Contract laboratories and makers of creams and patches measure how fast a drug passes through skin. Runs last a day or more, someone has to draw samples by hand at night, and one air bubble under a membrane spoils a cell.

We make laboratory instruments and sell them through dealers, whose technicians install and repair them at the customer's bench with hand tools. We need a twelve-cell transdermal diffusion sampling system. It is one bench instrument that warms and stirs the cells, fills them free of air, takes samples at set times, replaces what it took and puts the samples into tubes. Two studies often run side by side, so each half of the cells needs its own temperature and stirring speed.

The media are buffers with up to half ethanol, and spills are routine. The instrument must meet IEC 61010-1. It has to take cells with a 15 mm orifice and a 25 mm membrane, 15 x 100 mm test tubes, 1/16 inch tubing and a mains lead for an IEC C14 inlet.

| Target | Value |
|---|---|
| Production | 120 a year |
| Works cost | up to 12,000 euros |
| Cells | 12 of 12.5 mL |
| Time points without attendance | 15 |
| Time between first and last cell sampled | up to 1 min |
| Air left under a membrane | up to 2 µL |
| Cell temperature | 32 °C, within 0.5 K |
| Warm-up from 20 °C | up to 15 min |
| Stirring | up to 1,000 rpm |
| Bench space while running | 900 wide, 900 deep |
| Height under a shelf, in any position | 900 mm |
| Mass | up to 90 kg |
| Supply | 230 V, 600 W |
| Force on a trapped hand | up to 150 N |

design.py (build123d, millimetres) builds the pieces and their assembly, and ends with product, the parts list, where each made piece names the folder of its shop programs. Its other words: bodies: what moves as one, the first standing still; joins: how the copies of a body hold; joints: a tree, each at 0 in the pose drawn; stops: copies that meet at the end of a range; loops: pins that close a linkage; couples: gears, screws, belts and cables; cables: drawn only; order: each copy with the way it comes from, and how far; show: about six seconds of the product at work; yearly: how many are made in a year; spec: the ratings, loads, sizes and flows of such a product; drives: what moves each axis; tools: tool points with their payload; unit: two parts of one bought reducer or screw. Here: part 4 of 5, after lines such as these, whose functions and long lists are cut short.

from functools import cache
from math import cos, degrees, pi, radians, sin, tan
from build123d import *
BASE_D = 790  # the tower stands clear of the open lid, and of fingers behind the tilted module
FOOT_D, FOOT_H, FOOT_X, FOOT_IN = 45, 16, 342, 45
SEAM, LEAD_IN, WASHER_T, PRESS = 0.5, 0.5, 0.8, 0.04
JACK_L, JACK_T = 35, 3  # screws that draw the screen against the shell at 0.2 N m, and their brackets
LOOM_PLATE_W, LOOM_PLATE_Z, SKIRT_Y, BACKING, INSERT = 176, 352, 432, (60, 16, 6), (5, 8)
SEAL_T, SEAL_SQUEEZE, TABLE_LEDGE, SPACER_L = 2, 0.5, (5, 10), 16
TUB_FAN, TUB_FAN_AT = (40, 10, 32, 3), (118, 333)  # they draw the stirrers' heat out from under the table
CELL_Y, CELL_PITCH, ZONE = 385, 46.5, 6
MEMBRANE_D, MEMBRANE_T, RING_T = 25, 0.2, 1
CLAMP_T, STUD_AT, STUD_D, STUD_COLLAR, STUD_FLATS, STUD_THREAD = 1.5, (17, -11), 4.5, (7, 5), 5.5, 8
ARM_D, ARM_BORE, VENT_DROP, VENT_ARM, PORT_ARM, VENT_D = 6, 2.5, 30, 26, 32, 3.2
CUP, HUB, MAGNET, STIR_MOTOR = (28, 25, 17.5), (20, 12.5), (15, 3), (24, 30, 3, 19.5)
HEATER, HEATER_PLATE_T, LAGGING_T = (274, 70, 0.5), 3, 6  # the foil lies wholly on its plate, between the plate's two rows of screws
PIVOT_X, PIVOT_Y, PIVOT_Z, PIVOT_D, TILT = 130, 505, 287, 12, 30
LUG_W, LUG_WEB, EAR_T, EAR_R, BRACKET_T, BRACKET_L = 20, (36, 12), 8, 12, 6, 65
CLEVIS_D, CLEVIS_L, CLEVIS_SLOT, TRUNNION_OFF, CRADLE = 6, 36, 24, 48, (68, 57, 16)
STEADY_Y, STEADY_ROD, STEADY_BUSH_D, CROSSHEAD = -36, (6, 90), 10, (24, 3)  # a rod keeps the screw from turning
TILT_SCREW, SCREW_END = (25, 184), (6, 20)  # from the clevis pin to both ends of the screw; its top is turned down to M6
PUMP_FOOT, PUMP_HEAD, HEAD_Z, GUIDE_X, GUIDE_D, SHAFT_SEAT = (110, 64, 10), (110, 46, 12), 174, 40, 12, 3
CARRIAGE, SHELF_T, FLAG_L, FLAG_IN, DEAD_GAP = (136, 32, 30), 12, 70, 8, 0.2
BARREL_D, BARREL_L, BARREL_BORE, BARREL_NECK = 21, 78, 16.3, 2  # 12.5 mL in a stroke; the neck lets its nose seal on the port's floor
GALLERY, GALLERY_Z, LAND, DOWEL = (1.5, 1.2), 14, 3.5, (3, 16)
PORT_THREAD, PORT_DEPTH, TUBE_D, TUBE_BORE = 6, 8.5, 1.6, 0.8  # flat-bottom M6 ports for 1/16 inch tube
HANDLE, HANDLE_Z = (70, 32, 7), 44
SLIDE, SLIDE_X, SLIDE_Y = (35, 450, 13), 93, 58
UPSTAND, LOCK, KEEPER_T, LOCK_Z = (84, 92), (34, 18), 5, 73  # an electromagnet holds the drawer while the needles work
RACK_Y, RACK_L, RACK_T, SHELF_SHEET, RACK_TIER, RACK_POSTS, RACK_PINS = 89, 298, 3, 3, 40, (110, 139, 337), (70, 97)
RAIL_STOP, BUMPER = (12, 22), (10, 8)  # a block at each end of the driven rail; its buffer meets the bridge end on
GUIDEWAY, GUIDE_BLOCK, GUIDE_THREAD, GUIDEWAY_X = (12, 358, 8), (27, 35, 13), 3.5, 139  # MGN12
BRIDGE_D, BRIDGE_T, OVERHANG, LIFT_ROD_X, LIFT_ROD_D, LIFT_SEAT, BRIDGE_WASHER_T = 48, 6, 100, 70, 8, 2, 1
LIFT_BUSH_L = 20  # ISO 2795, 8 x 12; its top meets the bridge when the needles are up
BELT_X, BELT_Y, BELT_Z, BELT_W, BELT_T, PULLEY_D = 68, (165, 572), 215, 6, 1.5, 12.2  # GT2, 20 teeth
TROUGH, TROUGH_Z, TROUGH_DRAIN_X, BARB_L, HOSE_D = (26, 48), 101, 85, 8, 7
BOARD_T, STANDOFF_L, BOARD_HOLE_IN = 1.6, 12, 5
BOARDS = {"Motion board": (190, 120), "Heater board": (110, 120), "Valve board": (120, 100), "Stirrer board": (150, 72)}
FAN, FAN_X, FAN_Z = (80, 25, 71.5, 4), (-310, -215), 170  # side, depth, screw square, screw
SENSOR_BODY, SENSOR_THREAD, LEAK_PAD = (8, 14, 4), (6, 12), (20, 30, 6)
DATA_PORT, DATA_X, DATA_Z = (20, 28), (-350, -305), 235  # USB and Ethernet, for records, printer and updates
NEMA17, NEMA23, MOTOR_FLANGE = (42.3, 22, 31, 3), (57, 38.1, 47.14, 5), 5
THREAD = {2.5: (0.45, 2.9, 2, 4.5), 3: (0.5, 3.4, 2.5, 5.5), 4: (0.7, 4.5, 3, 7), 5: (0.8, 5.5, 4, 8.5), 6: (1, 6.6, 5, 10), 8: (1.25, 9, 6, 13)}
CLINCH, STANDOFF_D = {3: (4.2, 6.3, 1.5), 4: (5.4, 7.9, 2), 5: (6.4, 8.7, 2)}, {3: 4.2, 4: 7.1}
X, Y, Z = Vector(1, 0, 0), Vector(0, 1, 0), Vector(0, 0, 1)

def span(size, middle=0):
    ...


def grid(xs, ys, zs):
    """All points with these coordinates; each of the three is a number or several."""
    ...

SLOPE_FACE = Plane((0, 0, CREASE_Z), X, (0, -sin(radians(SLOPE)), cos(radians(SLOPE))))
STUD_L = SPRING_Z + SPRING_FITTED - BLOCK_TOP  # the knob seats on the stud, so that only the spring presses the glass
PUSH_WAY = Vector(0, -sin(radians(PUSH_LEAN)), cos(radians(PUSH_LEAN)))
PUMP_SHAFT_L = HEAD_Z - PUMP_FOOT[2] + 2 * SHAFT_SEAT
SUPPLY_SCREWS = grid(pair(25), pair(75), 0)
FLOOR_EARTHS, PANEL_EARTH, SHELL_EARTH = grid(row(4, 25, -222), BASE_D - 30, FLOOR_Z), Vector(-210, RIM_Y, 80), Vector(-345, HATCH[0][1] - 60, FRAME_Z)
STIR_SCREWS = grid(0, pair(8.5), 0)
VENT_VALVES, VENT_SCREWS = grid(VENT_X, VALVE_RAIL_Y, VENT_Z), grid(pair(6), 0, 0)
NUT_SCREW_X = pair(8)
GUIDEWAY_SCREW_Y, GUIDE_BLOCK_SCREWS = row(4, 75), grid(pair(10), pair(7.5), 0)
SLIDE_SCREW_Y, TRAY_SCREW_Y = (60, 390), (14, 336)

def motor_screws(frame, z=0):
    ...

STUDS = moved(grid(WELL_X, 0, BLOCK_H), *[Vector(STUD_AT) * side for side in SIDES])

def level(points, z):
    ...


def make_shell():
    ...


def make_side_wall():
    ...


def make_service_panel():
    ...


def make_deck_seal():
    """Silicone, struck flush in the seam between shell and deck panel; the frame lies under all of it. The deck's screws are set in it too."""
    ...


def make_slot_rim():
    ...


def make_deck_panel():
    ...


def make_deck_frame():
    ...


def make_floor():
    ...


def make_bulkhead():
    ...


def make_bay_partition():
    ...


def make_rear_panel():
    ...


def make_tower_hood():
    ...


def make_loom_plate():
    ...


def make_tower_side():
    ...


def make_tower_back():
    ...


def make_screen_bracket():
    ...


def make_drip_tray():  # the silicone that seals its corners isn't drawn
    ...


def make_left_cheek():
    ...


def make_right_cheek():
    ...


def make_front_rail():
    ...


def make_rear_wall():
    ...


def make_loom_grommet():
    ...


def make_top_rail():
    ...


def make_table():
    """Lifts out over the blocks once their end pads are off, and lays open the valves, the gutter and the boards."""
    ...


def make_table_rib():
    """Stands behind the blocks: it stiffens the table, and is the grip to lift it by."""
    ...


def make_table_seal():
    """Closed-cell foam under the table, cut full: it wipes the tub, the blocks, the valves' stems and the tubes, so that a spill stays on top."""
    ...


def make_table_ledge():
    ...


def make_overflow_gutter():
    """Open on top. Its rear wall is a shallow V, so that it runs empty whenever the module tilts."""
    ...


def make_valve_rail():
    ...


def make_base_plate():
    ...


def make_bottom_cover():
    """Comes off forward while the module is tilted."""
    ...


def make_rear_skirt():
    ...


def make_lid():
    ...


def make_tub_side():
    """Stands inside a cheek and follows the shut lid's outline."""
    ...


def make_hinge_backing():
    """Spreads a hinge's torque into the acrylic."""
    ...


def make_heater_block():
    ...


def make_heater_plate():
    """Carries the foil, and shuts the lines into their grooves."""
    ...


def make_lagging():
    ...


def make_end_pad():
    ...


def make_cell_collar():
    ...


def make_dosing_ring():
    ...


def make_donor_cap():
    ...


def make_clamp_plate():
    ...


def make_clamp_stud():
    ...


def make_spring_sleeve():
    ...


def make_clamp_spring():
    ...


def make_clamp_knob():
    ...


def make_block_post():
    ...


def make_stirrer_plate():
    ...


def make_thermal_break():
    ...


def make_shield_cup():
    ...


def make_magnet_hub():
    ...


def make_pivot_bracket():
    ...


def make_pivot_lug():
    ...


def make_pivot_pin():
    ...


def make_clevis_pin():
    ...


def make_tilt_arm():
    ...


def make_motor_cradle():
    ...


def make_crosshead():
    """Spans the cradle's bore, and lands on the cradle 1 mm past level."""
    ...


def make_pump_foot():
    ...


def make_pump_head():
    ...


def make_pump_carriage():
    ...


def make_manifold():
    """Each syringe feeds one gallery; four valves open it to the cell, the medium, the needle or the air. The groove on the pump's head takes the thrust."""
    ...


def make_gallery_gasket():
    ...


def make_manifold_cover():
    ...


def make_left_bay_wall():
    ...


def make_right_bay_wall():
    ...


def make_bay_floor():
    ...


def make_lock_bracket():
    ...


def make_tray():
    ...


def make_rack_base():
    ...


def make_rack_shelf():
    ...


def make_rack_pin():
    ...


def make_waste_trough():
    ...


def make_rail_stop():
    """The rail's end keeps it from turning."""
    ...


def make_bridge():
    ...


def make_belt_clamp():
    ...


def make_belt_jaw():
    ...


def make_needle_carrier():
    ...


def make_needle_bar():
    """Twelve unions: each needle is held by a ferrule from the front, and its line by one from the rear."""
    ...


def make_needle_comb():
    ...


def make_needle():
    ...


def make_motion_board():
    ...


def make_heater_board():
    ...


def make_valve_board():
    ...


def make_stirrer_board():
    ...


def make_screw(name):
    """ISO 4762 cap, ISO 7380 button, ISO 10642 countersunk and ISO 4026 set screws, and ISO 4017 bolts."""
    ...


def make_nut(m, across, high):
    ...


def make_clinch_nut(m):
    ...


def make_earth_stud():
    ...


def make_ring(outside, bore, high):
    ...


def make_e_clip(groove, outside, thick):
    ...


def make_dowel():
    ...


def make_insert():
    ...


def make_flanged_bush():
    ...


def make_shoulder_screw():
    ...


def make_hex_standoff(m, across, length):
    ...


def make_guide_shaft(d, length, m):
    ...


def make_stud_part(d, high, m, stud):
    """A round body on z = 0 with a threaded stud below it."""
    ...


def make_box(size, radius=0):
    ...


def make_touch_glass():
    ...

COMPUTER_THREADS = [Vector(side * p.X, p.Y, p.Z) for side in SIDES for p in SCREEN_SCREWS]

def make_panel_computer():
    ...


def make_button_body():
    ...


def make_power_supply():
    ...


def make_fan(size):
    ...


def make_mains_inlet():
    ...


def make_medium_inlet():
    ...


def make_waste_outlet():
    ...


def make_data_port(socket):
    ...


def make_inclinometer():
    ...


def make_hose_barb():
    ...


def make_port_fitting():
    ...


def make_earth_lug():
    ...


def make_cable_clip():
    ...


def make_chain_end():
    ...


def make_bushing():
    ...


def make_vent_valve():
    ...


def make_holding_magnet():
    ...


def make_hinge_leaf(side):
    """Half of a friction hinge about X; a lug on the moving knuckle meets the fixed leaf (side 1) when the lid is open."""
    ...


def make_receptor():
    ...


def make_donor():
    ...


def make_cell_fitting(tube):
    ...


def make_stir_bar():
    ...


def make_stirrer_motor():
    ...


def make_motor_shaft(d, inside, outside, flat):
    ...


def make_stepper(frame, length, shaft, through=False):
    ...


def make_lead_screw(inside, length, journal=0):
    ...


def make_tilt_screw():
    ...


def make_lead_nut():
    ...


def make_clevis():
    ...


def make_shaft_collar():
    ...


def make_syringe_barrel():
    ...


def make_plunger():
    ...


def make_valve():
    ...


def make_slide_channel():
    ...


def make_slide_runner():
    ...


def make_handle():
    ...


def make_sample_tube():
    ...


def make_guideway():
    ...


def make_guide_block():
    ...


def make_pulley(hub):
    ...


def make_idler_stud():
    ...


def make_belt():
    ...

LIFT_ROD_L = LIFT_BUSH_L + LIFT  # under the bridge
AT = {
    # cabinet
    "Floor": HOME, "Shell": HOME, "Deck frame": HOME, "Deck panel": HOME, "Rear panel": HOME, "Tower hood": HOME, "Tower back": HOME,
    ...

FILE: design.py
# Screws, by the piece's name. Set screws, jack screws, studs, trunnions and the screws of all that a motor moves are set with thread locker.
SCREWS = {
    "ISO7380 M4x6": ["Floor screw", "Side screw", "Supply screw", "Drip tray screw", "Bay screw", "Slide screw", "Partition screw", "Lock bracket screw", "Keeper screw"],
    "ISO7380 M4x8": ["Shell screw", "Panel screw", "Tower screw", "Loom plate screw", "Rear screw", "Tower back screw", "Cover screw", "Stop screw", "Valve rail screw", "Drawer magnet screw",
                     "Rail stop screw"],
    "ISO7380 M4x10": ["Trough screw", "Screen screw"], "ISO7380 M4x12": ["Hinge screw"], "ISO7380 M4x14": ["Lid screw", "Inclinometer screw"], "ISO7380 M4x16": ["Tub screw", "End pad screw"],
    "ISO7380 M4x25": ["Gutter screw"], "ISO7380 M4x35": ["Fan screw"], "ISO7380 M2.5x6": ["Vent valve screw"],
    "ISO7380 M3x6": ["Tower lip screw", "Board screw", "Stirrer board screw", "Tray screw", "Row motor screw", "Inlet screw", "Clip screw", "Chain screw", "Hatch screw"],
    "ISO7380 M3x8": ["Handle screw", "Rack pin screw", "Heater plate screw", "Comb screw"], "ISO7380 M3x12": ["Table screw"], "ISO7380 M3x25": ["Tub fan screw"],
    "ISO7380 M5x16": ["Bracket screw", "Shaft foot screw"], "ISO10642 M3x10": ["Rack screw"], "ISO10642 M4x8": ["Frame screw"],
    "ISO4762 M2.5x5": ["Stirrer screw"], "ISO4762 M2.5x12": ["Valve screw"], "ISO4762 M3x8": ["Guideway screw"], "ISO4762 M3x10": ["Bridge screw", "Lift motor screw", "Steady screw"],
    "ISO4762 M3x16": ["Plunger screw"], "ISO4762 M3x20": ["Lift nut screw", "Jaw screw", "Gasket screw"], "ISO4762 M3x35": ["Pump nut screw"],
    "ISO4762 M4x12": ["Pump screw", "Lift shaft screw"], "ISO4762 M4x30": ["Needle bar screw"],
    "ISO4762 M4x35": ["Manifold screw"], "ISO4762 M4x60": ["Block screw"], f"ISO4762 M4x{FLAG_L}": ["Home flag"],
    "ISO4762 M5x12": ["Lug screw"], "ISO4762 M5x14": ["Tilt motor screw", "Pump motor screw"], "ISO4762 M5x20": ["Shaft head screw"],
    "ISO4026 M3x6": ["Pulley screw"], "ISO4026 M3x8": ["Hub screw"], f"ISO4017 M4x{JACK_L}": ["Jack screw"],
}
SCREW_OF = {name: size for size, names in SCREWS.items() for name in names}
# Self-clinching nuts: their thread, and the sheets that share them
CLINCHED = {"Floor nut": (4, "Floor"), "Frame nut": (4, "Deck frame"), "Bracket nut": (5, "Deck frame"), "Bulkhead nut": (4, "Bulkhead"), "Tower nut": (3, "Tower hood"), "Inlet nut": (3, "Rear panel"),
            "Jack nut": (4, "Screen bracket"), "Bay floor nut": (4, "Bay floor"), "Bay wall nut": (4, "Left bay wall", "Right bay wall"), "Guideway nut": (3, "Left bay wall", "Right bay wall"),
            "Left wall nut": (4, "Left bay wall"), "Hatch nut": (3, "Side wall"), "Partition nut": (4, "Bulkhead-2"), "Partition foot nut": (4, "Bay partition"), "Drawer sensor nut": (4, "Lock bracket")}


def copies(name, shape=None):
    shape = shape or (make_screw(SCREW_OF[name]) if name in SCREW_OF else make_clinch_nut(CLINCHED[name][0]))
    return [place * shape for place in AT[name]]


if __name__ == "__main__":
    assembly = Compound(children=[
        *copies("Floor", make_floor()),  # Floor
        *copies("Shell", make_shell()),  # Shell
        *copies("Deck frame", make_deck_frame()),  # Deck frame
        *copies("Deck panel", make_deck_panel()),  # Deck panel
        *copies("Rear panel", make_rear_panel()),  # Rear panel
        *copies("Tower hood", make_tower_hood()),  # Tower hood
        *copies("Tower back", make_tower_back()),  # Tower back
        *copies("Side wall", make_side_wall()),  # Side wall
        *copies("Hatch nut"),  # Hatch nut
        *copies("Service panel", make_service_panel()),  # Service panel
        *copies("Hatch screw"),  # Hatch screw
        *copies("Deck seal", make_deck_seal()),  # Deck seal
        *copies("Slot rim", make_slot_rim()),  # Slot rim
        *copies("Tower side", make_tower_side()),  # Tower side
        *copies("Bulkhead", make_bulkhead()),  # Bulkhead
        *copies("Foot", make_stud_part(FOOT_D, FOOT_H, 8, 12)),  # Foot
        *copies("Foot nut", make_nut(8, 13, 6.8)),  # Foot nut
        *copies("Floor nut"),  # Floor nut
        *copies("Frame nut"),  # Frame nut
        *copies("Bracket nut"),  # Bracket nut
        *copies("Bulkhead nut"),  # Bulkhead nut
        *copies("Bay partition", make_bay_partition()),  # Bay partition
        *copies("Partition screw"),  # Partition screw
        *copies("Partition nut"),  # Partition nut
        *copies("Partition foot nut"),  # Partition foot nut
        *copies("Cable bushing", make_bushing()),  # Cable bushing
        *copies("Tower nut"),  # Tower nut
        *copies("Floor screw"),  # Floor screw
        *copies("Frame screw"),  # Frame screw
        *copies("Shell screw"),  # Shell screw
        *copies("Side screw"),  # Side screw
        *copies("Loom plate", make_loom_plate()),  # Loom plate
        *copies("Loom plate screw"),  # Loom plate screw
        *copies("Panel screw"),  # Panel screw
        *copies("Tower screw"),  # Tower screw
        *copies("Rear screw"),  # Rear screw
        *copies("Tower back screw"),  # Tower back screw
        *copies("Tower lip screw"),  # Tower lip screw
        *copies("Touch glass", make_touch_glass()),  # Touch glass
        *copies("Panel computer", make_panel_computer()),  # Panel computer
        *copies("Screen bracket", make_screen_bracket()),  # Screen bracket
        *copies("Screen screw"),  # Screen screw
        *copies("Jack nut"),  # Jack nut
        *copies("Jack screw"),  # Jack screw
        *copies("Power button", make_button_body()),  # Power button
        *copies("Button cap", make_ring(11, 0, 6)),  # Button cap
        *copies("Button nut", make_nut(16, 24, 8)),  # Button nut
        *copies("Power supply", make_power_supply()),  # Power supply
        *copies("Supply screw"),  # Supply screw
        *copies("Motion board", make_motion_board()),  # Motion board
        *copies("Heater board", make_heater_board()),  # Heater board
        *copies("Valve board", make_valve_board()),  # Valve board
        *copies("Stirrer board", make_stirrer_board()),  # Stirrer board
        *copies("Floor standoff", make_ring(STANDOFF_D[3], 3, STANDOFF_L)),  # Floor standoff
        *copies("Plate standoff", make_ring(STANDOFF_D[3], 3, STANDOFF_L)),  # Plate standoff
        *copies("Board screw"),  # Board screw
        *copies("Stirrer board screw"),  # Stirrer board screw
        *copies("Earth stud", make_earth_stud()),  # Earth stud
        *copies("Earth washer", make_ring(8, 4.3, WASHER_T)),  # Earth washer
        *copies("Earth lug", make_earth_lug()),  # Earth lug
        *copies("Earth nut", make_nut(4, 7, 3.2)),  # Earth nut
        *copies("Cable clip", make_cable_clip()),  # Cable clip
        *copies("Clip screw"),  # Clip screw
        *copies("Chain end", make_chain_end()),  # Chain end
        *copies("Chain screw"),  # Chain screw
        *copies("Fan", make_fan(FAN)),  # Fan
        *copies("Fan screw"),  # Fan screw
        *copies("Fan nut", make_nut(4, 7, 3.2)),  # Fan nut
        *copies("Mains inlet", make_mains_inlet()),  # Mains inlet
        *copies("Inlet screw"),  # Inlet screw
        *copies("Inlet nut"),  # Inlet nut
        *copies("Medium inlet", make_medium_inlet()),  # Medium inlet
        *copies("Medium inlet nut", make_nut(16, 24, 8)),  # Medium inlet nut
        *copies("Waste outlet", make_waste_outlet()),  # Waste outlet
        *copies("Waste outlet nut", make_nut(8, 13, 4)),  # Waste outlet nut
        *copies("USB port", make_data_port((12.5, 5.1, 9))),  # USB port
        *copies("Network port", make_data_port((11.9, 8.3, 14))),  # Network port
        *copies("Data port nut", make_nut(DATA_PORT[0], 30, 10)),  # Data port nut
        *copies("Drip tray", make_drip_tray()),  # Drip tray
        *copies("Leak sensor", make_box(LEAK_PAD, 2)),  # Leak sensor
        *copies("Tray standoff", make_ring(STANDOFF_D[4], 4, STANDOFF_L)),  # Tray standoff
        *copies("Drip tray screw"),  # Drip tray screw
        *copies("Pivot bracket", make_pivot_bracket()),  # Pivot bracket
        *copies("Pivot lug", make_pivot_lug()),  # Pivot lug
        *copies("Pivot bush", make_ring(PIVOT_D + 2 + PRESS, PIVOT_D + 0.02, LUG_W)),  # Pivot bush
        *copies("Pivot pin", make_pivot_pin()),  # Pivot pin
        *copies("Pivot clip", make_e_clip(9, 18.5, 1.1)),  # Pivot clip
        *copies("Bracket screw"),  # Bracket screw
        *copies("Lug screw"),  # Lug screw
        *copies("Tilt arm", make_tilt_arm()),  # Tilt arm
        *copies("Clevis", make_clevis()),  # Clevis
        *copies("Clevis nut", make_nut(SCREW_END[0], 10, 3)),  # Clevis nut
        *copies("Clevis pin", make_clevis_pin()),  # Clevis pin
        *copies("Clevis clip", make_e_clip(4, 9, 0.7)),  # Clevis clip
        *copies("Crosshead", make_crosshead()),  # Crosshead
        *copies("Steady rod", make_guide_shaft(*STEADY_ROD, 3)),  # Steady rod
        *copies("Steady screw"),  # Steady screw
        *copies("Steady bush", make_ring(STEADY_BUSH_D + PRESS, STEADY_ROD[0] + 0.06, CRADLE[2])),  # Steady bush
        *copies("Tilt screw", make_tilt_screw()),  # Tilt screw
        *copies("Motor cradle", make_motor_cradle()),  # Motor cradle
        *copies("Tilt motor", make_stepper(NEMA23, 56, 8, through=True)),  # Tilt motor
        *copies("Tilt motor screw"),  # Tilt motor screw
        *copies("Trunnion bush", make_flanged_bush()),  # Trunnion bush
        *copies("Trunnion screw", make_shoulder_screw()),  # Trunnion screw
        *copies("Tilt sensor", make_stud_part(*SENSOR_BODY, SENSOR_THREAD[0])),  # Tilt sensor
        *copies("Inclinometer", make_inclinometer()),  # Inclinometer
        *copies("Inclinometer screw"),  # Inclinometer screw
        *copies("Base plate", make_base_plate()),  # Base plate
        *copies("Bottom cover", make_bottom_cover()),  # Bottom cover
        *copies("Rear skirt", make_rear_skirt()),  # Rear skirt
        *copies("Left cheek", make_left_cheek()),  # Left cheek
        *copies("Right cheek", make_right_cheek()),  # Right cheek
        *copies("Front rail", make_front_rail()),  # Front rail
        *copies("Rear wall", make_rear_wall()),  # Rear wall
        *copies("Top rail", make_top_rail()),  # Top rail
        *copies("Table", make_table()),  # Table
        *copies("Table rib", make_table_rib()),  # Table rib
        *copies("Table seal", make_table_seal()),  # Table seal
        *copies("Table ledge", make_table_ledge()),  # Table ledge
        *copies("Lid", make_lid()),  # Lid
        *copies("Tub side", make_tub_side()),  # Tub side
        *copies("Tub fan", make_fan(TUB_FAN)),  # Tub fan
        *copies("Tub fan screw"),  # Tub fan screw
        *copies("Tub fan nut", make_nut(3, 5.5, 2.4)),  # Tub fan nut
        *copies("Loom grommet", make_loom_grommet()),  # Loom grommet
        *copies("Overflow gutter", make_overflow_gutter()),  # Overflow gutter
        *copies("Gutter barb", make_hose_barb()),  # Gutter barb
        *copies("Gutter standoff", make_hex_standoff(4, 7, SPACER_L)),  # Gutter standoff
        *copies("Gutter screw"),  # Gutter screw
        *copies("Valve rail", make_valve_rail()),  # Valve rail
        *copies("Valve rail screw"),  # Valve rail screw
        *copies("Vent valve", make_vent_valve()),  # Vent valve
        *copies("Vent valve screw"),  # Vent valve screw
        *copies("Table screw"),  # Table screw
        *copies("Lid sensor", make_stud_part(*SENSOR_BODY, SENSOR_THREAD[1])),  # Lid sensor
        *copies("Tub screw"),  # Tub screw
        *copies("Cover standoff", make_hex_standoff(4, 7, SPACER_L)),  # Cover standoff
        *copies("Cover screw"),  # Cover screw
        *copies("Hinge base", make_hinge_leaf(1)),  # Hinge base
        *copies("Hinge leaf", make_hinge_leaf(-1)),  # Hinge leaf
        *copies("Hinge screw"),  # Hinge screw
        *copies("Hinge insert", make_insert()),  # Hinge insert
        *copies("Lid screw"),  # Lid screw
        *copies("Hinge backing", make_hinge_backing()),  # Hinge backing
        *copies("Heater block", make_heater_block()),  # Heater block
        *copies("Stirrer plate", make_stirrer_plate()),  # Stirrer plate
        *copies("Thermal break", make_thermal_break()),  # Thermal break
        *copies("Block post", make_block_post()),  # Block post
        *copies("Block screw"),  # Block screw
        *copies("Heater plate", make_heater_plate()),  # Heater plate
        *copies("Heater plate screw"),  # Heater plate screw
        *copies("Heater foil", make_box(HEATER, 3)),  # Heater foil
        *copies("Lagging", make_lagging()),  # Lagging
        *copies("End pad", make_end_pad()),  # End pad
        *copies("End pad screw"),  # End pad screw
        *copies("Block probe", make_stud_part(8, 14, 4, 10)),  # Block probe
        *copies("Block cut-out", make_stud_part(14, 12, 4, 6)),  # Block cut-out
        *copies("Stirrer motor", make_stirrer_motor()),  # Stirrer motor
        *copies("Stirrer shaft", make_motor_shaft(STIR_MOTOR[2], STIR_MOTOR[1] - 4, STIR_MOTOR[3], 0.3)),  # Stirrer shaft
        *copies("Stirrer screw"),  # Stirrer screw
        *copies("Shield cup", make_shield_cup()),  # Shield cup
        *copies("Magnet hub", make_magnet_hub()),  # Magnet hub
        *copies("Magnet", make_ring(MAGNET[0], 0, MAGNET[1])),  # Magnet
        *copies("Hub screw"),  # Hub screw
        *copies("Cell collar", make_cell_collar()),  # Cell collar
        *copies("Receptor", make_receptor()),  # Receptor
        *copies("Stir bar", make_stir_bar()),  # Stir bar
        *copies("Vent fitting", make_cell_fitting(VENT_D)),  # Vent fitting
        *copies("Cell fitting", make_cell_fitting(TUBE_D)),  # Cell fitting
        *copies("Membrane", make_ring(MEMBRANE_D, 0, MEMBRANE_T)),  # Membrane
        *copies("Dosing ring", make_dosing_ring()),  # Dosing ring
        *copies("Donor", make_donor()),  # Donor
        *copies("Donor cap", make_donor_cap()),  # Donor cap
        *copies("Clamp plate", make_clamp_plate()),  # Clamp plate
        *copies("Clamp stud", make_clamp_stud()),  # Clamp stud
        *copies("Spring sleeve", make_spring_sleeve()),  # Spring sleeve
        *copies("Clamp spring", make_clamp_spring()),  # Clamp spring
        *copies("Clamp knob", make_clamp_knob()),  # Clamp knob
        *copies("Pump foot", make_pump_foot()),  # Pump foot
        *copies("Pump motor", make_stepper(NEMA23, 56, 8)),  # Pump motor
        *copies("Pump lead screw", make_lead_screw(52, HEAD_Z + PUMP_HEAD[2] - 6, 7)),  # Pump lead screw
        *copies("Pump screw"),  # Pump screw
        *copies("Pump motor screw"),  # Pump motor screw
        *copies("Pump shaft", make_guide_shaft(GUIDE_D, PUMP_SHAFT_L, 5)),  # Pump shaft
        *copies("Shaft foot screw"),  # Shaft foot screw
        *copies("Shaft head screw"),  # Shaft head screw
        *copies("Pump carriage", make_pump_carriage()),  # Pump carriage
        *copies("Pump nut", make_lead_nut()),  # Pump nut
        *copies("Pump nut screw"),  # Pump nut screw
        *copies("Shaft collar", make_shaft_collar()),  # Shaft collar
        *copies("Home flag"),  # Home flag
        *copies("Flag nut", make_nut(4, 7, 3.2)),  # Flag nut
        *copies("Pump bush", make_ring(GUIDE_D + 4 + PRESS, GUIDE_D + 0.06, CARRIAGE[2])),  # Pump bush
        *copies("Pump head", make_pump_head()),  # Pump head
        *copies("Pump sensor", make_stud_part(*SENSOR_BODY, SENSOR_THREAD[1])),  # Pump sensor
        *copies("Bearing outer ring", make_ring(19, 10.24, 6)),  # Bearing outer ring
        *copies("Bearing inner ring", make_ring(10.2, 6, 6)),  # Bearing inner ring
        *copies("Manifold", make_manifold()),  # Manifold
        *copies("Manifold cover", make_manifold_cover()),  # Manifold cover
        *copies("Manifold screw"),  # Manifold screw
        *copies("Manifold washer", make_ring(9, 4.3, WASHER_T)),  # Manifold washer
        *copies("Gallery gasket", make_gallery_gasket()),  # Gallery gasket
        *copies("Gasket screw"),  # Gasket screw
        *copies("Manifold dowel", make_dowel()),  # Manifold dowel
        *copies("Valve", make_valve()),  # Valve
        *copies("Valve screw"),  # Valve screw
        *copies("Manifold fitting", make_port_fitting()),  # Manifold fitting
        *copies("Air filter", make_port_fitting()),  # Air filter
        *copies("Syringe barrel", make_syringe_barrel()),  # Syringe barrel
        *copies("Plunger", make_plunger()),  # Plunger
        *copies("Plunger screw"),  # Plunger screw
        *copies("Left bay wall", make_left_bay_wall()),  # Left bay wall
        *copies("Right bay wall", make_right_bay_wall()),  # Right bay wall
        *copies("Bay floor", make_bay_floor()),  # Bay floor
        *copies("Bay floor nut"),  # Bay floor nut
        *copies("Bay wall nut"),  # Bay wall nut
        *copies("Left wall nut"),  # Left wall nut
        *copies("Guideway nut"),  # Guideway nut
        *copies("Bay screw"),  # Bay screw
        *copies("Waste trough", make_waste_trough()),  # Waste trough
        *copies("Trough barb", make_hose_barb()),  # Trough barb
        *copies("Trough screw"),  # Trough screw
        *copies("Slide channel", make_slide_channel()),  # Slide channel
        *copies("Slide runner", make_slide_runner()),  # Slide runner
        *copies("Slide screw"),  # Slide screw
        *copies("Tray", make_tray()),  # Tray
        *copies("Tray screw"),  # Tray screw
        *copies("Handle", make_handle()),  # Handle
        *copies("Handle screw"),  # Handle screw
        *copies("Rack pin", make_rack_pin()),  # Rack pin
        *copies("Rack pin screw"),  # Rack pin screw
        *copies("Rack base", make_rack_base()),  # Rack base
        *copies("Rack shelf", make_rack_shelf()),  # Rack shelf
        *copies("Rack post", make_hex_standoff(3, 5.5, RACK_TIER)),  # Rack post
        *copies("Rack screw"),  # Rack screw
        *copies("Rack nut", make_nut(3, 5.5, 2.4)),  # Rack nut
        *copies("Sample tube", make_sample_tube()),  # Sample tube
        *copies("Bay sensor", make_stud_part(*SENSOR_BODY, SENSOR_THREAD[0])),  # Bay sensor
        *copies("Lock bracket", make_lock_bracket()),  # Lock bracket
        *copies("Lock bracket screw"),  # Lock bracket screw
        *copies("Drawer sensor", make_stud_part(*SENSOR_BODY, SENSOR_THREAD[1])),  # Drawer sensor
        *copies("Drawer sensor nut"),  # Drawer sensor nut
        *copies("Drawer magnet", make_holding_magnet()),  # Drawer magnet
        *copies("Drawer magnet screw"),  # Drawer magnet screw
        *copies("Keeper", make_ring(LOCK[0], 4, KEEPER_T)),  # Keeper
        *copies("Keeper screw"),  # Keeper screw
        *copies("Guideway", make_guideway()),  # Guideway
        *copies("Guide block", make_guide_block()),  # Guide block
        *copies("Guideway screw"),  # Guideway screw
        *copies("Rail stop", make_rail_stop()),  # Rail stop
        *copies("Rail stop screw"),  # Rail stop screw
        *copies("Bumper", make_stud_part(*BUMPER, 4, 10)),  # Bumper
        *copies("Row motor", make_stepper(NEMA17, 40, 5)),  # Row motor
        *copies("Row motor shaft", make_motor_shaft(5, 36, 20, 0.5)),  # Row motor shaft
        *copies("Row motor screw"),  # Row motor screw
        *copies("Row pulley", make_pulley(6)),  # Row pulley
        *copies("Pulley screw"),  # Pulley screw
        *copies("Idler stud", make_idler_stud()),  # Idler stud
        *copies("Idler", make_pulley(0)),  # Idler
        *copies("Belt", make_belt()),  # Belt
        *copies("Bridge", make_bridge()),  # Bridge
        *copies("Belt clamp", make_belt_clamp()),  # Belt clamp
        *copies("Belt jaw", make_belt_jaw()),  # Belt jaw
        *copies("Jaw screw"),  # Jaw screw
        *copies("Bridge screw"),  # Bridge screw
        *copies("Bridge washer", make_ring(9, 3.2, BRIDGE_WASHER_T)),  # Bridge washer
        *copies("Lift motor", make_stepper(NEMA17, 28, 8)),  # Lift motor
        *copies("Lift lead screw", make_lead_screw(24, BRIDGE_T + LIFT_ROD_L)),  # Lift lead screw
        *copies("Lift motor screw"),  # Lift motor screw
        *copies("Lift sensor", make_stud_part(*SENSOR_BODY, SENSOR_THREAD[0])),  # Lift sensor
        *copies("Lift shaft", make_guide_shaft(LIFT_ROD_D, LIFT_ROD_L + LIFT_SEAT, 4)),  # Lift shaft
        *copies("Lift shaft screw"),  # Lift shaft screw
        *copies("Stop washer", make_ring(9, 4.3, WASHER_T)),  # Stop washer
        *copies("Stop screw"),  # Stop screw
        *copies("Needle carrier", make_needle_carrier()),  # Needle carrier
        *copies("Lift bush", make_ring(LIFT_ROD_D + 4 + PRESS, LIFT_ROD_D + 0.06, LIFT_BUSH_L)),  # Lift bush
        *copies("Lift nut", make_lead_nut()),  # Lift nut
        *copies("Lift nut screw"),  # Lift nut screw
        *copies("Needle bar", make_needle_bar()),  # Needle bar
        *copies("Needle bar washer", make_ring(9, 4.3, WASHER_T)),  # Needle bar washer
        *copies("Needle bar screw"),  # Needle bar screw
        *copies("Needle", make_needle()),  # Needle
        *copies("Needle fitting", make_port_fitting()),  # Needle fitting
        *copies("Line fitting", make_port_fitting()),  # Line fitting
        *copies("Needle comb", make_needle_comb()),  # Needle comb
        *copies("Comb screw"),  # Comb screw
    ])

# ---------------------------------------------------------------- the product
WHITE, BLACK, PLAIN = "#ecece8 paint", "#17171c anodised", "aluminium"
STEEL, ALLOY, SHEET_ALLOY, STAINLESS, ACETAL = "steel DC01", "aluminium 6061-T6", "aluminium 5052-H32", "stainless steel 304", "acetal (POM)"
MADE = {
    (STEEL, WHITE): ["Shell", "Side wall", "Deck panel", "Rear panel", "Tower hood", "Tower side", "Tower back", "Loom plate", "Left bay wall", "Right bay wall", "Bay floor"],
    (STEEL, "zinc steel"): ["Floor", "Deck frame", "Bulkhead", "Lock bracket", "Crosshead"],
    ("ABS", WHITE): ["Left cheek", "Right cheek", "Front rail", "Rear wall", "Top rail", "Table", "Table rib", "Tub side"],
    ("ABS", "white plastic"): ["Table ledge", "Thermal break", "Slot rim"],
    ("ABS", "black plastic"): ["End pad"],
    ("acrylic", "clear #0062d2"): ["Lid"],
    ("PPSU", "clear #e8c880"): ["Manifold", "Manifold cover", "Needle bar"],  # bears alcoholic media
    (SHEET_ALLOY, WHITE): ["Bottom cover", "Rear skirt", "Service panel"],
    (SHEET_ALLOY, BLACK): ["Tray", "Rack base"],
    (SHEET_ALLOY, PLAIN): ["Stirrer plate", "Valve rail", "Bay partition", "Needle comb", "Screen bracket"],
    (ALLOY, BLACK): ["Heater block", "Rack shelf"],
    (ALLOY, PLAIN): ["Base plate", "Pivot bracket", "Pivot lug", "Tilt arm", "Motor cradle", "Pump foot", "Pump head", "Pump carriage", "Block post", "Bridge", "Belt clamp", "Belt jaw", "Needle carrier",
                     "Magnet hub", "Hinge backing", "Heater plate", "Rail stop"],
    (STAINLESS, "stainless steel"): ["Drip tray", "Clamp plate", "Clamp spring"],
    ("stainless steel 303", "stainless steel"): ["Pivot pin", "Clevis pin", "Clamp stud"],
    ("stainless steel 316", "stainless steel"): ["Needle"],
    ("mild steel S235", "zinc steel"): ["Shield cup"],
    (ACETAL, "#ece2cf plastic"): ["Cell collar"],
    (ACETAL, "white plastic"): ["Spring sleeve", "Donor cap", "Rack pin"],
    (ACETAL, "#1b3fc4 plastic"): ["Clamp knob"],
    ("PTFE", "white plastic"): ["Dosing ring"],
    ("PP", "white plastic"): ["Waste trough", "Overflow gutter"],
    ("foam", "black rubber"): ["Lagging", "Loom grommet", "Table seal"],
    ("rubber EPDM", "black rubber"): ["Gallery gasket"],
    ("FR4", "green plastic"): list(BOARDS),
}


def male(d, start, end, pitch=None):
    return [{"male": True, "d": d, "pitch": pitch or THREAD[d][0], "from": [0, 0, start], "to": [0, 0, end]}]


def female(d, points, way, depth, pitch=None):
    return [{"male": False, "d": d, "pitch": pitch or THREAD[d][0], "from": list(p), "to": list(p + way * depth)} for p in points]


def unit(name, finish, material, grams, threads=None, **more):
    return {"bought": name, "finish": finish, "material": material, "grams": grams, **({"threads": threads} if threads else {}), **more}


def stepper_threads(frame):
    return female(frame[3], motor_screws(frame), -Z, 2 * frame[3])


def shaft_threads(m, length):
    return female(m, [Vector()], Z, 3 * m) + female(m, [Z * length], -Z, 3 * m)


MADE_THREADS = {"Clamp stud": male(4, -2 * THREAD[4][0], -STUD_THREAD) + male(3, STUD_L + 2 * THREAD[3][0], STUD_L + STUD_THREAD),
                "Clamp knob": female(3, [Vector()], Z, 12), "Heater block": female(4, STUDS, -Z, STUD_THREAD + 1.5)}
PANEL_PC, PUSH_BUTTON = "10.4 inch touch panel computer 24 V 15 W, power-fail safe, RS-485, USB and Ethernet", "push button 16 mm, latching, 24 V 3 A, blue ring 24 V"
HINGE, DRAWER_SLIDE, LINEAR_GUIDE = "die-cast torque hinge 43 x 36, 1.1 N m, with stop", "stainless ball-bearing drawer slide 450 mm, 300 travel, with detent", "miniature linear guide MGN12C, rail 358"
STIR_UNIT, SYRINGE = "brushless motor 24 x 30, 24 V 2 W, 10 mN m, with driver and Hall speed output", "glass syringe 12.5 mL, 60 mm stroke, PTFE tip"
TILT_UNIT = "linear stepper motor 57 x 56, 24 V 1.5 A, non-captive lead screw Tr8x1.5 with M6 end, 600 N"
PUMP_UNIT = "stepper motor 57 x 56, 24 V 1.5 A, 1 N m, with lead screw Tr8x2 and anti-backlash nut"
LIFT_UNIT = "stepper motor 42 x 28, 24 V 1 A, 0.2 N m, with lead screw Tr8x2 and nut"
ROW_UNIT, IDLER = "stepper motor 42 x 40, 24 V 1.2 A, 0.4 N m", "GT2 idler, 20 teeth, on a stud with ball bearings"
SENSOR, LONG_SENSOR = (unit(f"optical proximity switch M4 x {length}, range set from 2 to 40 mm, 24 V 0.3 W", "black plastic", "stainless steel", 4, male(4, 0, -length)) for length in SENSOR_THREAD)
FITTING = unit("flangeless fitting M6 for 1/16 inch tube", "#d9c9a8 plastic", "PEEK", 0.8, male(PORT_THREAD, 2, -5.5))
BARB = unit("hose barb M8 with seal, for 5 mm hose", "white plastic", "PP", 1, male(8, 0, -BARB_L))
SPACER = unit(f"hexagon standoff M4 x {SPACER_L}, male and female", "zinc steel", "steel", 5, male(4, SPACER_L, SPACER_L + 6) + female(4, [Vector()], Z, 9))
PORT_BARREL = male(DATA_PORT[0], 0, -20, 1.5)
NUT_THREADS = female(3, grid(NUT_SCREW_X, 0, 0), -Z, 5)
BOUGHT = {
    **{name: {"bought": size, "finish": "stainless steel"} for name, size in SCREW_OF.items()},
    **{name: {"bought": f"CLINCH M{m}"} for name, (m, *_) in CLINCHED.items()},
    "Tray screw": {"bought": SCREW_OF["Tray screw"], "finish": "blackened steel"}, "Rack nut": {"bought": "ISO4032 M3", "finish": "blackened steel"},
    "Fan nut": {"bought": "ISO4032 M4"}, "Tub fan nut": {"bought": "ISO4032 M3"},
    "Manifold washer": {"bought": "ISO7089 M4", "finish": "stainless steel"}, "Manifold dowel": {"bought": f"ISO2338 {DOWEL[0]}x{DOWEL[1]}"}, "Hinge insert": {"bought": f"INSERT M4x{INSERT[1]}"},
    "Bridge washer": unit("thick washer DIN 7349 3.2", "stainless steel", "stainless steel", 0.4),
    "Foot nut": {"bought": "ISO4032 M8"}, "Clevis nut": {"bought": "ISO4035 M6"}, "Flag nut": {"bought": "ISO4032 M4"}, "Button nut": {"bought": "ISO4035 M16x1"}, "Medium inlet nut": {"bought": "ISO4035 M16x1"},
    "Waste outlet nut": {"bought": "ISO4035 M8x1"}, "Stop washer": {"bought": "ISO7089 M4"}, "Earth stud": {"bought": "STUD M4x8"}, "Earth nut": {"bought": "ISO4032 M4"},

    "Pivot clip": {"bought": "DIN6799 9"}, "Clevis clip": {"bought": "DIN6799 4"}, "Needle bar washer": {"bought": "ISO7089 M4", "finish": "stainless steel"}, "Data port nut": {"bought": "ISO4035 M20x1.5"},
    "Floor standoff": {"bought": f"STANDOFF M3x{STANDOFF_L}"}, "Plate standoff": {"bought": f"STANDOFF M3x{STANDOFF_L}"}, "Tray standoff": {"bought": f"STANDOFF M4x{STANDOFF_L}"},
    "Magnet": unit("neodymium disc magnet 15 x 3, magnetised across its diameter", "nickel", "neodymium magnet steel", 4),
    "Bearing outer ring": {"bought": "BEARING 626"}, "Bearing inner ring": {"bought": "BEARING 626"},
    "Foot": unit("rubber foot 45 x 16 with M8 stud", "black rubber", "rubber", 40, male(8, 0, -12)),
    "Touch glass": unit(PANEL_PC, "#101014 plastic", "glass", 150),
    "Panel computer": unit(PANEL_PC, "#eef8fb plastic", "aluminium", 1050, female(4, COMPUTER_THREADS, Z, 8)),
    "Power button": unit(PUSH_BUTTON, "#3a35b8 plastic", "stainless steel", 14, male(16, 0, -16, 1)), "Button cap": unit(PUSH_BUTTON, "stainless steel", "stainless steel", 3),
    "Power supply": unit("enclosed power supply 230 V to 24 V 600 W", PLAIN, "aluminium", 950, female(4, SUPPLY_SCREWS, Z, 8)),
    "Fan": unit("fan 80 x 25, 24 V 2 W", "black plastic", "PBT", 80), "Tub fan": unit("fan 40 x 10, 24 V 1 W", "black plastic", "PBT", 14),
    "Mains inlet": unit("IEC C14 inlet 250 V 6 A with switch, fuse T4A and filter", "black plastic", "PA6", 90),
    "Earth lug": unit("ring terminal M4", "tin", "copper", 1), "Earth washer": unit("toothed lock washer DIN 6798 A4.3", "zinc steel", "steel", 0.2),
    "Medium inlet": unit("six-tube panel connector M16x1", "white plastic", "acetal", 9, male(16, 0, -16, 1)),
    "Waste outlet": unit("bulkhead hose union M8x1", "white plastic", "PP", 2, male(8, 0, -10, 1)),
    "USB port": unit("USB A panel socket M20x1.5 with lead", "black plastic", "PA6", 12, PORT_BARREL), "Network port": unit("RJ45 panel coupler M20x1.5", "black plastic", "PA6", 12, PORT_BARREL),
    "Deck seal": unit("neutral-cure silicone sealant", "dark grey plastic", "silicone", 1),
    "Inclinometer": unit("inclinometer 45 degrees, 0.1 degree, 5 V 0.05 W, analogue output", "black plastic", "PBT", 15),
    "Leak sensor": unit("self-adhesive leak sensor 24 V 0.2 W", "black plastic", "PVC", 6),
    "Vent valve": unit("diaphragm solenoid valve 19 mm, barb for 1/8 inch tube, normally closed, 24 V 2 W", "#26262a plastic", "PEEK", 55, female(2.5, VENT_SCREWS, Z, 6)),
    "Drawer magnet": unit("holding electromagnet 34 x 18, 180 N, 24 V 4 W", "nickel", "steel", 95, female(4, [Vector()], Z, 8)),
    "Keeper": unit("keeper plate 34 x 5 for a holding electromagnet, M4", "nickel", "steel", 35, female(4, [Vector()], Z, KEEPER_T)),
    "Chain end": unit("end bracket for a cable chain 15 x 17 on its side", "black plastic", "PA6", 4),
    "Cable bushing": unit("push-in cable bushing for a 20 mm hole", "black plastic", "PA6", 1),
    "Cable clip": unit("screw-on flat cable clip 30 x 12", "white plastic", "PA6", 3),
    "Heater foil": unit("self-adhesive foil heater 24 V 120 W", "#c8802c plastic", "polyimide", 18),
    "Block probe": unit("Pt1000 screw-in probe M4", "stainless steel", "stainless steel", 6, male(4, 0, -10)),
    "Block cut-out": unit("thermal cut-out 75 C 10 A with M4 stud", "black plastic", "bakelite", 6, male(4, 0, -6)),
    "Tilt sensor": SENSOR, "Lid sensor": LONG_SENSOR, "Pump sensor": LONG_SENSOR, "Drawer sensor": LONG_SENSOR, "Bay sensor": SENSOR, "Lift sensor": SENSOR,
    "Pivot bush": unit("plain bush 12 x 14 x 20", "bronze", "bronze", 7), "Shaft collar": unit("clamp collar 12 x 28 x 11 with its screw", "blackened steel", "steel", 42),
    "Pump bush": unit("sintered bush 12 x 16 x 30", "bronze", "bronze", 18), "Lift bush": unit("sintered bush 8 x 12 x 20", "bronze", "bronze", 9),
    "Steady bush": unit("sintered bush 6 x 10 x 16", "bronze", "bronze", 5),
    "Steady rod": unit("hardened shaft 6 h6 x 90, ends tapped M3", "chrome", "steel", 19, shaft_threads(3, STEADY_ROD[1])),
    "Trunnion bush": unit("flanged plain bush 8 x 10 x 4", "#d9c9a8 plastic", "acetal", 0.4),
    "Trunnion screw": unit("shoulder screw ISO 7379 8 x 6, M6", "blackened steel", "steel", 9, male(6, -6, -17)),
    "Clevis": unit("clevis DIN 71752 G6x24", "zinc steel", "steel", 21, female(SCREW_END[0], [-Z * CLEVIS_L], Z, CLEVIS_L - CLEVIS_SLOT)),
    "Tilt motor": unit(TILT_UNIT, "#26262a paint", "steel", 720),
    "Tilt screw": unit(TILT_UNIT, "stainless steel", "stainless steel", 55, male(SCREW_END[0], TILT_SCREW[1] - TILT_SCREW[0], TILT_SCREW[1] - TILT_SCREW[0] - SCREW_END[1])),
    "Gutter barb": BARB, "Trough barb": BARB, "Manifold fitting": FITTING, "Needle fitting": FITTING, "Line fitting": FITTING,
    "Air filter": unit("vent plug M6, flat bottom, with PTFE filter", "white plastic", "PP", 0.6, male(PORT_THREAD, 2, -5.5)),
    "Cover standoff": SPACER, "Gutter standoff": SPACER,
    "Rack post": unit("hexagon standoff M3 x 40, male and female", BLACK, "aluminium", 3, male(3, RACK_TIER, RACK_TIER + 6) + female(3, [Vector()], Z, 9)),
    "Hinge base": unit(HINGE, "white paint", "zinc", 40), "Hinge leaf": unit(HINGE, "white paint", "zinc", 30),
    "Stirrer motor": unit(STIR_UNIT, "zinc steel", "steel", 48, female(2.5, STIR_SCREWS, -Z, 4.5)), "Stirrer shaft": unit(STIR_UNIT, "stainless steel", "stainless steel", 2),
    "Receptor": unit("borosilicate diffusion cell 12.5 mL, 15 mm orifice", "clear", "glass", 28), "Donor": unit("borosilicate donor chamber, 15 mm orifice", "clear", "glass", 4),
    "Membrane": unit("filter membrane 25 mm", "white plastic", "PES", 0.05), "Stir bar": unit("magnetic stir bar 12 x 5, coated", "#3aa6a0 plastic", "alnico magnet steel", 0.9),
    "Cell fitting": unit("push-on adapter with O-rings, 6 mm glass to 1/16 inch tube", "#d9c9a8 plastic", "PEEK", 0.5),
    "Vent fitting": unit("push-on adapter with O-rings, 6 mm glass to 1/8 inch tube", "#d9c9a8 plastic", "PEEK", 0.5),
    "Pump motor": unit(PUMP_UNIT, "#26262a paint", "steel", 720), "Pump lead screw": unit(PUMP_UNIT, "stainless steel", "stainless steel", 88),
    "Pump nut": unit(PUMP_UNIT, "brass", "brass", 15, NUT_THREADS),
    "Pump shaft": unit("hardened shaft 12 h6 x 170, ends tapped M5", "chrome", "steel", 146, shaft_threads(5, PUMP_SHAFT_L)),
    "Lift shaft": unit("hardened shaft 8 h6 x 62, ends tapped M4", "chrome", "steel", 23, shaft_threads(4, LIFT_ROD_L + LIFT_SEAT)),
    "Valve": unit("diaphragm solenoid valve 16 mm, manifold mount, 3 bar, lifts at 5 bar, 24 V 2.5 W", "#26262a plastic", "PEEK", 45),
    "Syringe barrel": unit(SYRINGE, "clear", "glass", 35, male(PORT_THREAD, -BARREL_NECK, 5.5)), "Plunger": unit(SYRINGE, "white plastic", "PTFE", 20, female(3, [Vector()], Z, 9)),
    "Slide channel": unit(DRAWER_SLIDE, "stainless steel", "stainless steel", 270, female(4, grid(0, SLIDE_SCREW_Y, 0), Z, 4)),
    "Slide runner": unit(DRAWER_SLIDE, "stainless steel", "stainless steel", 168, female(3, grid(0, TRAY_SCREW_Y, SLIDE[2]), -Z, 6)),
    "Handle": unit("bow handle 70 mm, M3", "white paint", "aluminium", 14, female(3, grid(span(HANDLE[0]), 0, 0), Z, 9)),
    "Sample tube": unit("test tube 15 x 100", "clear", "glass", 10, prop=True),
    "Guideway": unit(LINEAR_GUIDE, "stainless steel", "steel", 233), "Guide block": unit(LINEAR_GUIDE, "stainless steel", "steel", 34, female(3, level(GUIDE_BLOCK_SCREWS, GUIDE_BLOCK[2]), -Z, GUIDE_THREAD)),
    "Bumper": unit("rubber buffer 10 x 8 with M4 stud", "black rubber", "rubber", 3, male(4, 0, -10)),
    "Row motor": unit(ROW_UNIT, "#26262a paint", "steel", 275, stepper_threads(NEMA17)), "Row motor shaft": unit(ROW_UNIT, "stainless steel", "steel", 8),
    "Row pulley": unit("GT2 pulley, 20 teeth, bore 5", PLAIN, "aluminium", 5, female(3, [Vector(8, 0, BELT_W + 4)], -X, 5.5)),
    "Idler stud": unit(IDLER, "zinc steel", "steel", 4, male(4, 0, -5)), "Idler": unit(IDLER, PLAIN, "aluminium", 4),
    "Belt": unit("timing belt GT2 x 6, 854 mm", "black rubber", "rubber", 7),
    "Lift motor": unit(LIFT_UNIT, "#26262a paint", "steel", 160, stepper_threads(NEMA17)), "Lift lead screw": unit(LIFT_UNIT, "stainless steel", "stainless steel", 35),
    "Lift nut": unit(LIFT_UNIT, "brass", "brass", 15, NUT_THREADS),
}


def every(*names, share=0, of=1):
    """The copies of these pieces, or one of several equal shares of them."""
    return [f"{name}-{k + 1}" for name in names for k in range(share * len(AT[name]) // of, (share + 1) * len(AT[name]) // of)]


def join(kind, name, *others):
    """Joins each copy of a piece to the copy of the others that it belongs to."""
    hosts = [copy for other in others for copy in (every(other) if other in AT else [other])]
    return [[copy, hosts[k * len(hosts) // len(AT[name])], kind] for k, copy in enumerate(every(name))]


CLINCHES = [*[pressed for name, (_, *sheets) in CLINCHED.items() for pressed in join("press", name, *sheets)],
            *join("press", "Floor standoff", "Floor"), *join("press", "Plate standoff", "Base plate"), *join("press", "Tray standoff", "Drip tray"),
            *join("press", "Earth stud", *["Floor"] * len(FLOOR_EARTHS), "Rear panel", "Shell")]


def put(names, way, travel, **share):
    return {"put": every(*names.split(", "), **share), "from": list(way), "travel": travel}


def along_axes(names, travel):
    """Steps for screws and the like, which come in along their own axes: studs and standoffs from behind the sheet."""
    ways = {}
    for copy in names:
        name, _, number = copy.rpartition("-")
        way = AT[name][int(number) - 1].z_axis.direction * (-1 if name == "Earth stud" or name.endswith("standoff") else 1)
        ways.setdefault(tuple(round(v, 4) + 0 for v in way), []).append(copy)
    return [{"put": names, "from": list(way), "travel": travel} for way, names in ways.items()]


def fit(name, travel=25, **share):
    return along_axes(every(name, **share), travel)


def earth(*numbers):
    return [step for name in ("Earth washer", "Earth lug", "Earth nut") for step in along_axes([f"{name}-{n}" for n in numbers], 10)]


def through_hatch(steps):
    """In by the left hatch, and up to their place under the deck."""
    return [{"put": step["put"], "path": [[0, 0, -60], [-80, 0, 0]]} for step in steps]


def one(copy, way, travel):
    return {"put": copy.split(", "), "from": list(way), "travel": travel}


def group(name, steps, way, travel):
    return [{"group": name, "steps": steps}, one("@" + name, way, travel)]


def clinch(sheet):
    """A sheet on the press, and the nuts, studs and standoffs that go into it."""
    return [one(sheet, Z, 0), *along_axes([copy for copy, host, _ in CLINCHES if host == sheet], 14)]


def with_nuts(sheet, way, travel):
    return group(sheet.lower().replace("-", " "), clinch(sheet), way, travel)


def pump_steps(k):
    bank = dict(share=k, of=2)
    carriage = [put("Pump carriage", Z, 0, **bank), put("Pump bush", Z, 35, **bank), *fit("Flag nut", 10, **bank), *fit("Home flag", 15, **bank)]
    manifold = [put("Manifold", Z, 0, **bank), put("Manifold dowel", Y, 15, **bank), put("Gallery gasket", Y, 10, **bank), put("Manifold cover", Y, 15, **bank), *fit("Gasket screw", **bank),
                put("Valve", Y, 10, **bank), *fit("Valve screw", 40, **bank), *fit("Manifold fitting", **bank), *fit("Air filter", **bank), put("Syringe barrel, Plunger", -Z, 15, **bank)]
    return [put("Pump foot", Z, 0, **bank), put("Pump shaft", Z, 10, **bank), *fit("Shaft foot screw", **bank), put("Pump motor, Pump lead screw, Pump nut", -Z, 195, **bank),
            *fit("Pump motor screw", 70, **bank), *group(f"carriage {k + 1}", carriage, Z, 125), *fit("Pump nut screw", 40, **bank), put("Shaft collar", Z, 90, **bank), put("Pump head", Z, 20, **bank),
            *fit("Shaft head screw", 30, **bank), put("Bearing outer ring, Bearing inner ring", Z, 10, **bank), *fit("Pump sensor", 30, **bank),
            *group(f"manifold {k + 1}", manifold, Y, 40), *fit("Manifold washer", 10, **bank), *fit("Manifold screw", 40, **bank), *fit("Plunger screw", **bank)]


def zone_steps(k):
    zone = dict(share=k, of=2)
    heater = [put("Heater plate", Z, 0, **zone), put("Heater foil", Y, 10, **zone), put("Lagging", Y, 10, **zone)]
    block = [put("Heater block", Z, 0, **zone), *fit("Clamp stud", 15, **zone), *group(f"heater {k + 1}", heater, Y, 10), *fit("Heater plate screw", **zone),
             *fit("Block probe", **zone), *fit("Block cut-out", **zone)]
    hubs = [put("Stirrer plate", Z, 0, **zone), put("Stirrer motor, Stirrer shaft", -Z, 20, **zone), *fit("Stirrer screw", 15, **zone), put("Thermal break", Z, 25, **zone)]
    for cell in range(k * ZONE + 1, (k + 1) * ZONE + 1):
        hubs += [one(f"Magnet hub-{cell}", Z, 15), one(f"Magnet-{cell}", Z, 10), one(f"Hub screw-{cell}", X, 10)]
    return [*group(f"stirrers {k + 1}", hubs + [put("Shield cup", Z, 25, **zone)], Z, 40), *group(f"block {k + 1}", block, Z, 30)]


GANTRY_STEPS = [put("Bridge", Z, 0), put("Lift shaft", -Z, 10), *fit("Lift shaft screw"), put("Lift motor, Lift lead screw, Lift nut", Z, 75), *fit("Lift motor screw"), *fit("Lift sensor"),
                one("Chain end-2", Z, 10), *fit("Chain screw", share=1, of=2),
                *group("needles", [put("Needle bar", Z, 0), put("Needle comb", -Z, 10), *fit("Comb screw"), *fit("Needle fitting"), put("Needle", -Y, 40), *fit("Line fitting"),
                                   put("Needle carrier", Y, 25), *fit("Needle bar washer", 10), *fit("Needle bar screw", 35), put("Lift bush", Z, 25)], -Z, 70),
                *fit("Lift nut screw"), put("Stop washer", -Z, 10), *fit("Stop screw")]
TRAY_STEPS = [put("Tray", Z, 0), put("Handle", -Y, 10), *fit("Handle screw"), put("Rack pin", Z, 10), *fit("Rack pin screw"), put("Keeper", Y, 10), *fit("Keeper screw")]
LOCK_STEPS = [*clinch("Lock bracket-1"), put("Drawer magnet", -Y, 10), *fit("Drawer magnet screw"), *fit("Drawer sensor")]
BAY_STEPS = [*clinch("Bay floor-1"), put("Slide channel, Slide runner", Z, 20), *fit("Slide screw"), *group("tray", TRAY_STEPS, Z, 30), *fit("Tray screw"),
             *group("lock", LOCK_STEPS, Y, 20), *fit("Lock bracket screw"),
             *with_nuts("Left bay wall-1", -X, 20), *with_nuts("Right bay wall-1", X, 20), *fit("Bay screw", 40),
             *group("trough", [put("Waste trough", Z, 0), *fit("Trough barb")], Z, 130), *fit("Trough screw"), *fit("Bay sensor"),
             put("Guideway, Guide block", Z, 20), *fit("Guideway screw", share=0, of=2), put("Rail stop", Z, 15), *fit("Rail stop screw"), *fit("Bumper", 15),
             put("Row motor, Row motor shaft", -Z, 30), *fit("Row motor screw"),
             put("Row pulley", Z, 25), *fit("Pulley screw", 10), put("Idler stud, Idler", Z, 15), {"put": every("Belt"), "in_place": "wound"},
             *group("gantry", GANTRY_STEPS, Z, 100), *fit("Bridge washer", 10), *fit("Bridge screw"),
             *fit("Guideway screw", share=1, of=2),  # the bridge, run from end to end, lays the right rail parallel
             put("Belt clamp", Z, 25), put("Belt jaw", -X, 10), *fit("Jaw screw")]
ACTUATOR_STEPS = [put("Motor cradle", Z, 0), put("Steady bush", -PUSH_WAY, 20), put("Tilt motor, Tilt screw", -PUSH_WAY, 60), *fit("Tilt motor screw", 70), put("Clevis nut", PUSH_WAY, 25),
                  put("Crosshead", PUSH_WAY, 25), put("Steady rod", -PUSH_WAY, 100), *fit("Steady screw"), put("Clevis", PUSH_WAY, 20)]
CORE_STEPS = [*clinch("Deck frame-1"), one("Chain end-1", -Z, 10), *fit("Chain screw", share=0, of=2),
              *with_nuts("Bulkhead-1", -Z, 20), *with_nuts("Bulkhead-2", -Z, 20), *fit("Frame screw"), one("Trunnion bush-1", X, 10), one("Trunnion bush-2", -X, 10),
              *group("actuator", ACTUATOR_STEPS, Y, 360), *fit("Trunnion screw"), put("Deck panel", Z, 10), *fit("Panel screw"), put("Slot rim", Z, 10),
              *group("left pump", pump_steps(0), Z, 70), *group("right pump", pump_steps(1), Z, 70), *fit("Pump screw"),
              *group("partition", [*clinch("Bay partition-1"), *fit("Cable bushing", 10)], X, 15), *fit("Partition screw"), put("Cable clip", -Z, 10), *fit("Clip screw")]
SHELL_STEPS = [*clinch("Shell-1"), *with_nuts("Side wall-1", -X, 10), *with_nuts("Side wall-2", X, 10), put("Touch glass, Panel computer", SLOPE_FACE.z_dir, 40),
               *with_nuts("Screen bracket-1", -SLOPE_FACE.z_dir, 30), *with_nuts("Screen bracket-2", -SLOPE_FACE.z_dir, 30), *fit("Screen screw"), *fit("Jack screw", 40),
               put("Power button, Button cap", -Y, 40), *fit("Button nut", 40)]
TUB_STEPS = [put("Left cheek", Z, 0), put("Front rail", X, 10), put("Rear wall", X, 10), put("Right cheek", X, 10), put("Tub side", Z, 10), put("Table ledge", -Y, 10),
             *group("top rail", [put("Top rail", Z, 0), *fit("Hinge insert", 10)], Z, 10), one("Loom grommet-1", Y, 10), *fit("Lid sensor"),
             put("Tub fan", -Y, 10), *fit("Tub fan screw", 30), *fit("Tub fan nut", 10)]
VENT_STEPS = [*fit("Gutter standoff", 15), *group("gutter", [put("Overflow gutter", Z, 0), *fit("Gutter barb")], Z, 20), *fit("Gutter screw", 30),
              *group("vent valves", [put("Valve rail", Z, 0), put("Vent valve", -Y, 10), *fit("Vent valve screw")], Z, 60), *fit("Valve rail screw")]
TABLE_STEPS = [{"group": "table", "steps": [put("Table", Z, 0), put("Table rib", Z, 10), put("Table seal", -Z, 10)]}, {"put": ["@table"], "path": [[0, 0, 105], [0, -20, 0], [0, 0, 30]]}, *fit("Table screw"),
               put("End pad", Z, 100), *fit("End pad screw")]
MODULE_STEPS = [*clinch("Base plate-1"),
                *[step for k in (0, 1) for step in group(f"lug {k + 1}", [put("Pivot lug", Z, 0, share=k, of=2), put("Pivot bush", X, 25, share=k, of=2)], -Z, 10)],
                put("Tilt arm", -Z, 10), *fit("Lug screw"), put("Stirrer board", Z, 10), *fit("Stirrer board screw"),
                one("Leak sensor-2", Z, 10), put("Inclinometer", Z, 10), *fit("Inclinometer screw"),
                put("Block post", Z, 10), *zone_steps(0), *zone_steps(1), *fit("Block screw", 70), *VENT_STEPS, *group("tub", TUB_STEPS, Z, 190), *fit("Tub screw"), *TABLE_STEPS,
                put("Pivot bracket", -Z, 30), *fit("Pivot pin", 50), put("Pivot clip", -Z, 20), put("Cover standoff", -Z, 15), put("Rear skirt", -Z, 40), put("Bottom cover", -Z, 130), *fit("Cover screw")]
REAR_STEPS = [*clinch("Rear panel-1"), *earth(5), put("Fan", -Y, 10), *fit("Fan screw", 40), *fit("Fan nut", 15), put("Mains inlet", Y, 50), *fit("Inlet screw"), *fit("Medium inlet"), *fit("Medium inlet nut"),
              *fit("Waste outlet"), *fit("Waste outlet nut"), put("USB port, Network port", Y, 35), *fit("Data port nut", 35)]
LID_STEPS = [put("Lid", Z, 0), put("Hinge base, Hinge leaf", Z, 10), put("Hinge backing", -Z, 10), *fit("Lid screw")]
RACK_STEPS = [put("Rack base", Z, 0), put("Rack post", Z, 10, share=0, of=2), *fit("Rack screw"), one("Rack shelf-1", Z, 15), put("Rack post", Z, 15, share=1, of=2), one("Rack shelf-2", Z, 15),
              *fit("Rack nut"), put("Sample tube", Z, 100)]
# The shell slides on from the front with its leads hanging loose. Button, screen, data leads and earth are then connected through the left hatch, and are undone there before it comes off.
ORDER = [*clinch("Floor-1"), put("Foot", -Z, 20), *fit("Foot nut"), put("Power supply", Z, 50), *fit("Supply screw"),
         put("Motion board, Heater board, Valve board", Z, 20), *fit("Board screw"), *earth(1, 2, 3, 4),
         *with_nuts("Drip tray-1", Z, 25), *fit("Drip tray screw"), one("Leak sensor-1", Z, 20),
         {"group": "rack", "steps": RACK_STEPS}, *group("collector", BAY_STEPS + [one("@rack", Z, 120)], Z, 250), *group("core", CORE_STEPS, Z, 280), *fit("Floor screw"), *fit("Tilt sensor"),
         {"group": "module", "steps": MODULE_STEPS}, {"put": ["@module"], "path": [[0, -10, 40], [0, -16, 25], [0, -15, 15], [0, 0, 30]]}, *fit("Bracket screw"),
         *fit("Clevis pin", 60), put("Clevis clip", -Y, 20),
         put("Loom plate", Z, 10), *fit("Loom plate screw"), one("Loom grommet-2", -Y, 10), *group("rear", REAR_STEPS, Y, 60), *fit("Rear screw"),
         *group("shell", SHELL_STEPS, -Y, BASE_D + 10), *fit("Shell screw"), *fit("Side screw"), *through_hatch(earth(6)), {"put": every("Deck seal"), "in_place": "poured"},
         one("Service panel-1", -X, 10), one("Service panel-2", X, 10), *fit("Hatch screw"),
         *group("tower", [*clinch("Tower hood-1"), one("Tower side-1", -X, 10), one("Tower side-2", X, 10)], Z, 310), *fit("Tower screw"),
         put("Tower back", Y, 10), *fit("Tower back screw"), *fit("Tower lip screw"),
         put("Cell collar", Z, 30), put("Receptor", Z, 90), *fit("Vent fitting", 12), *fit("Cell fitting", 12), put("Stir bar", Z, 80),
         put("Membrane", Z, 30), put("Dosing ring", Z, 30), put("Donor", Z, 30), put("Clamp plate", Z, 30), put("Donor cap", Z, 15),
         put("Spring sleeve", Z, 25), put("Clamp spring", Z, 25), put("Clamp knob", Z, 20), *group("lid", LID_STEPS, -Y, 300), *fit("Hinge screw")]

CELLS = range(2 * ZONE)
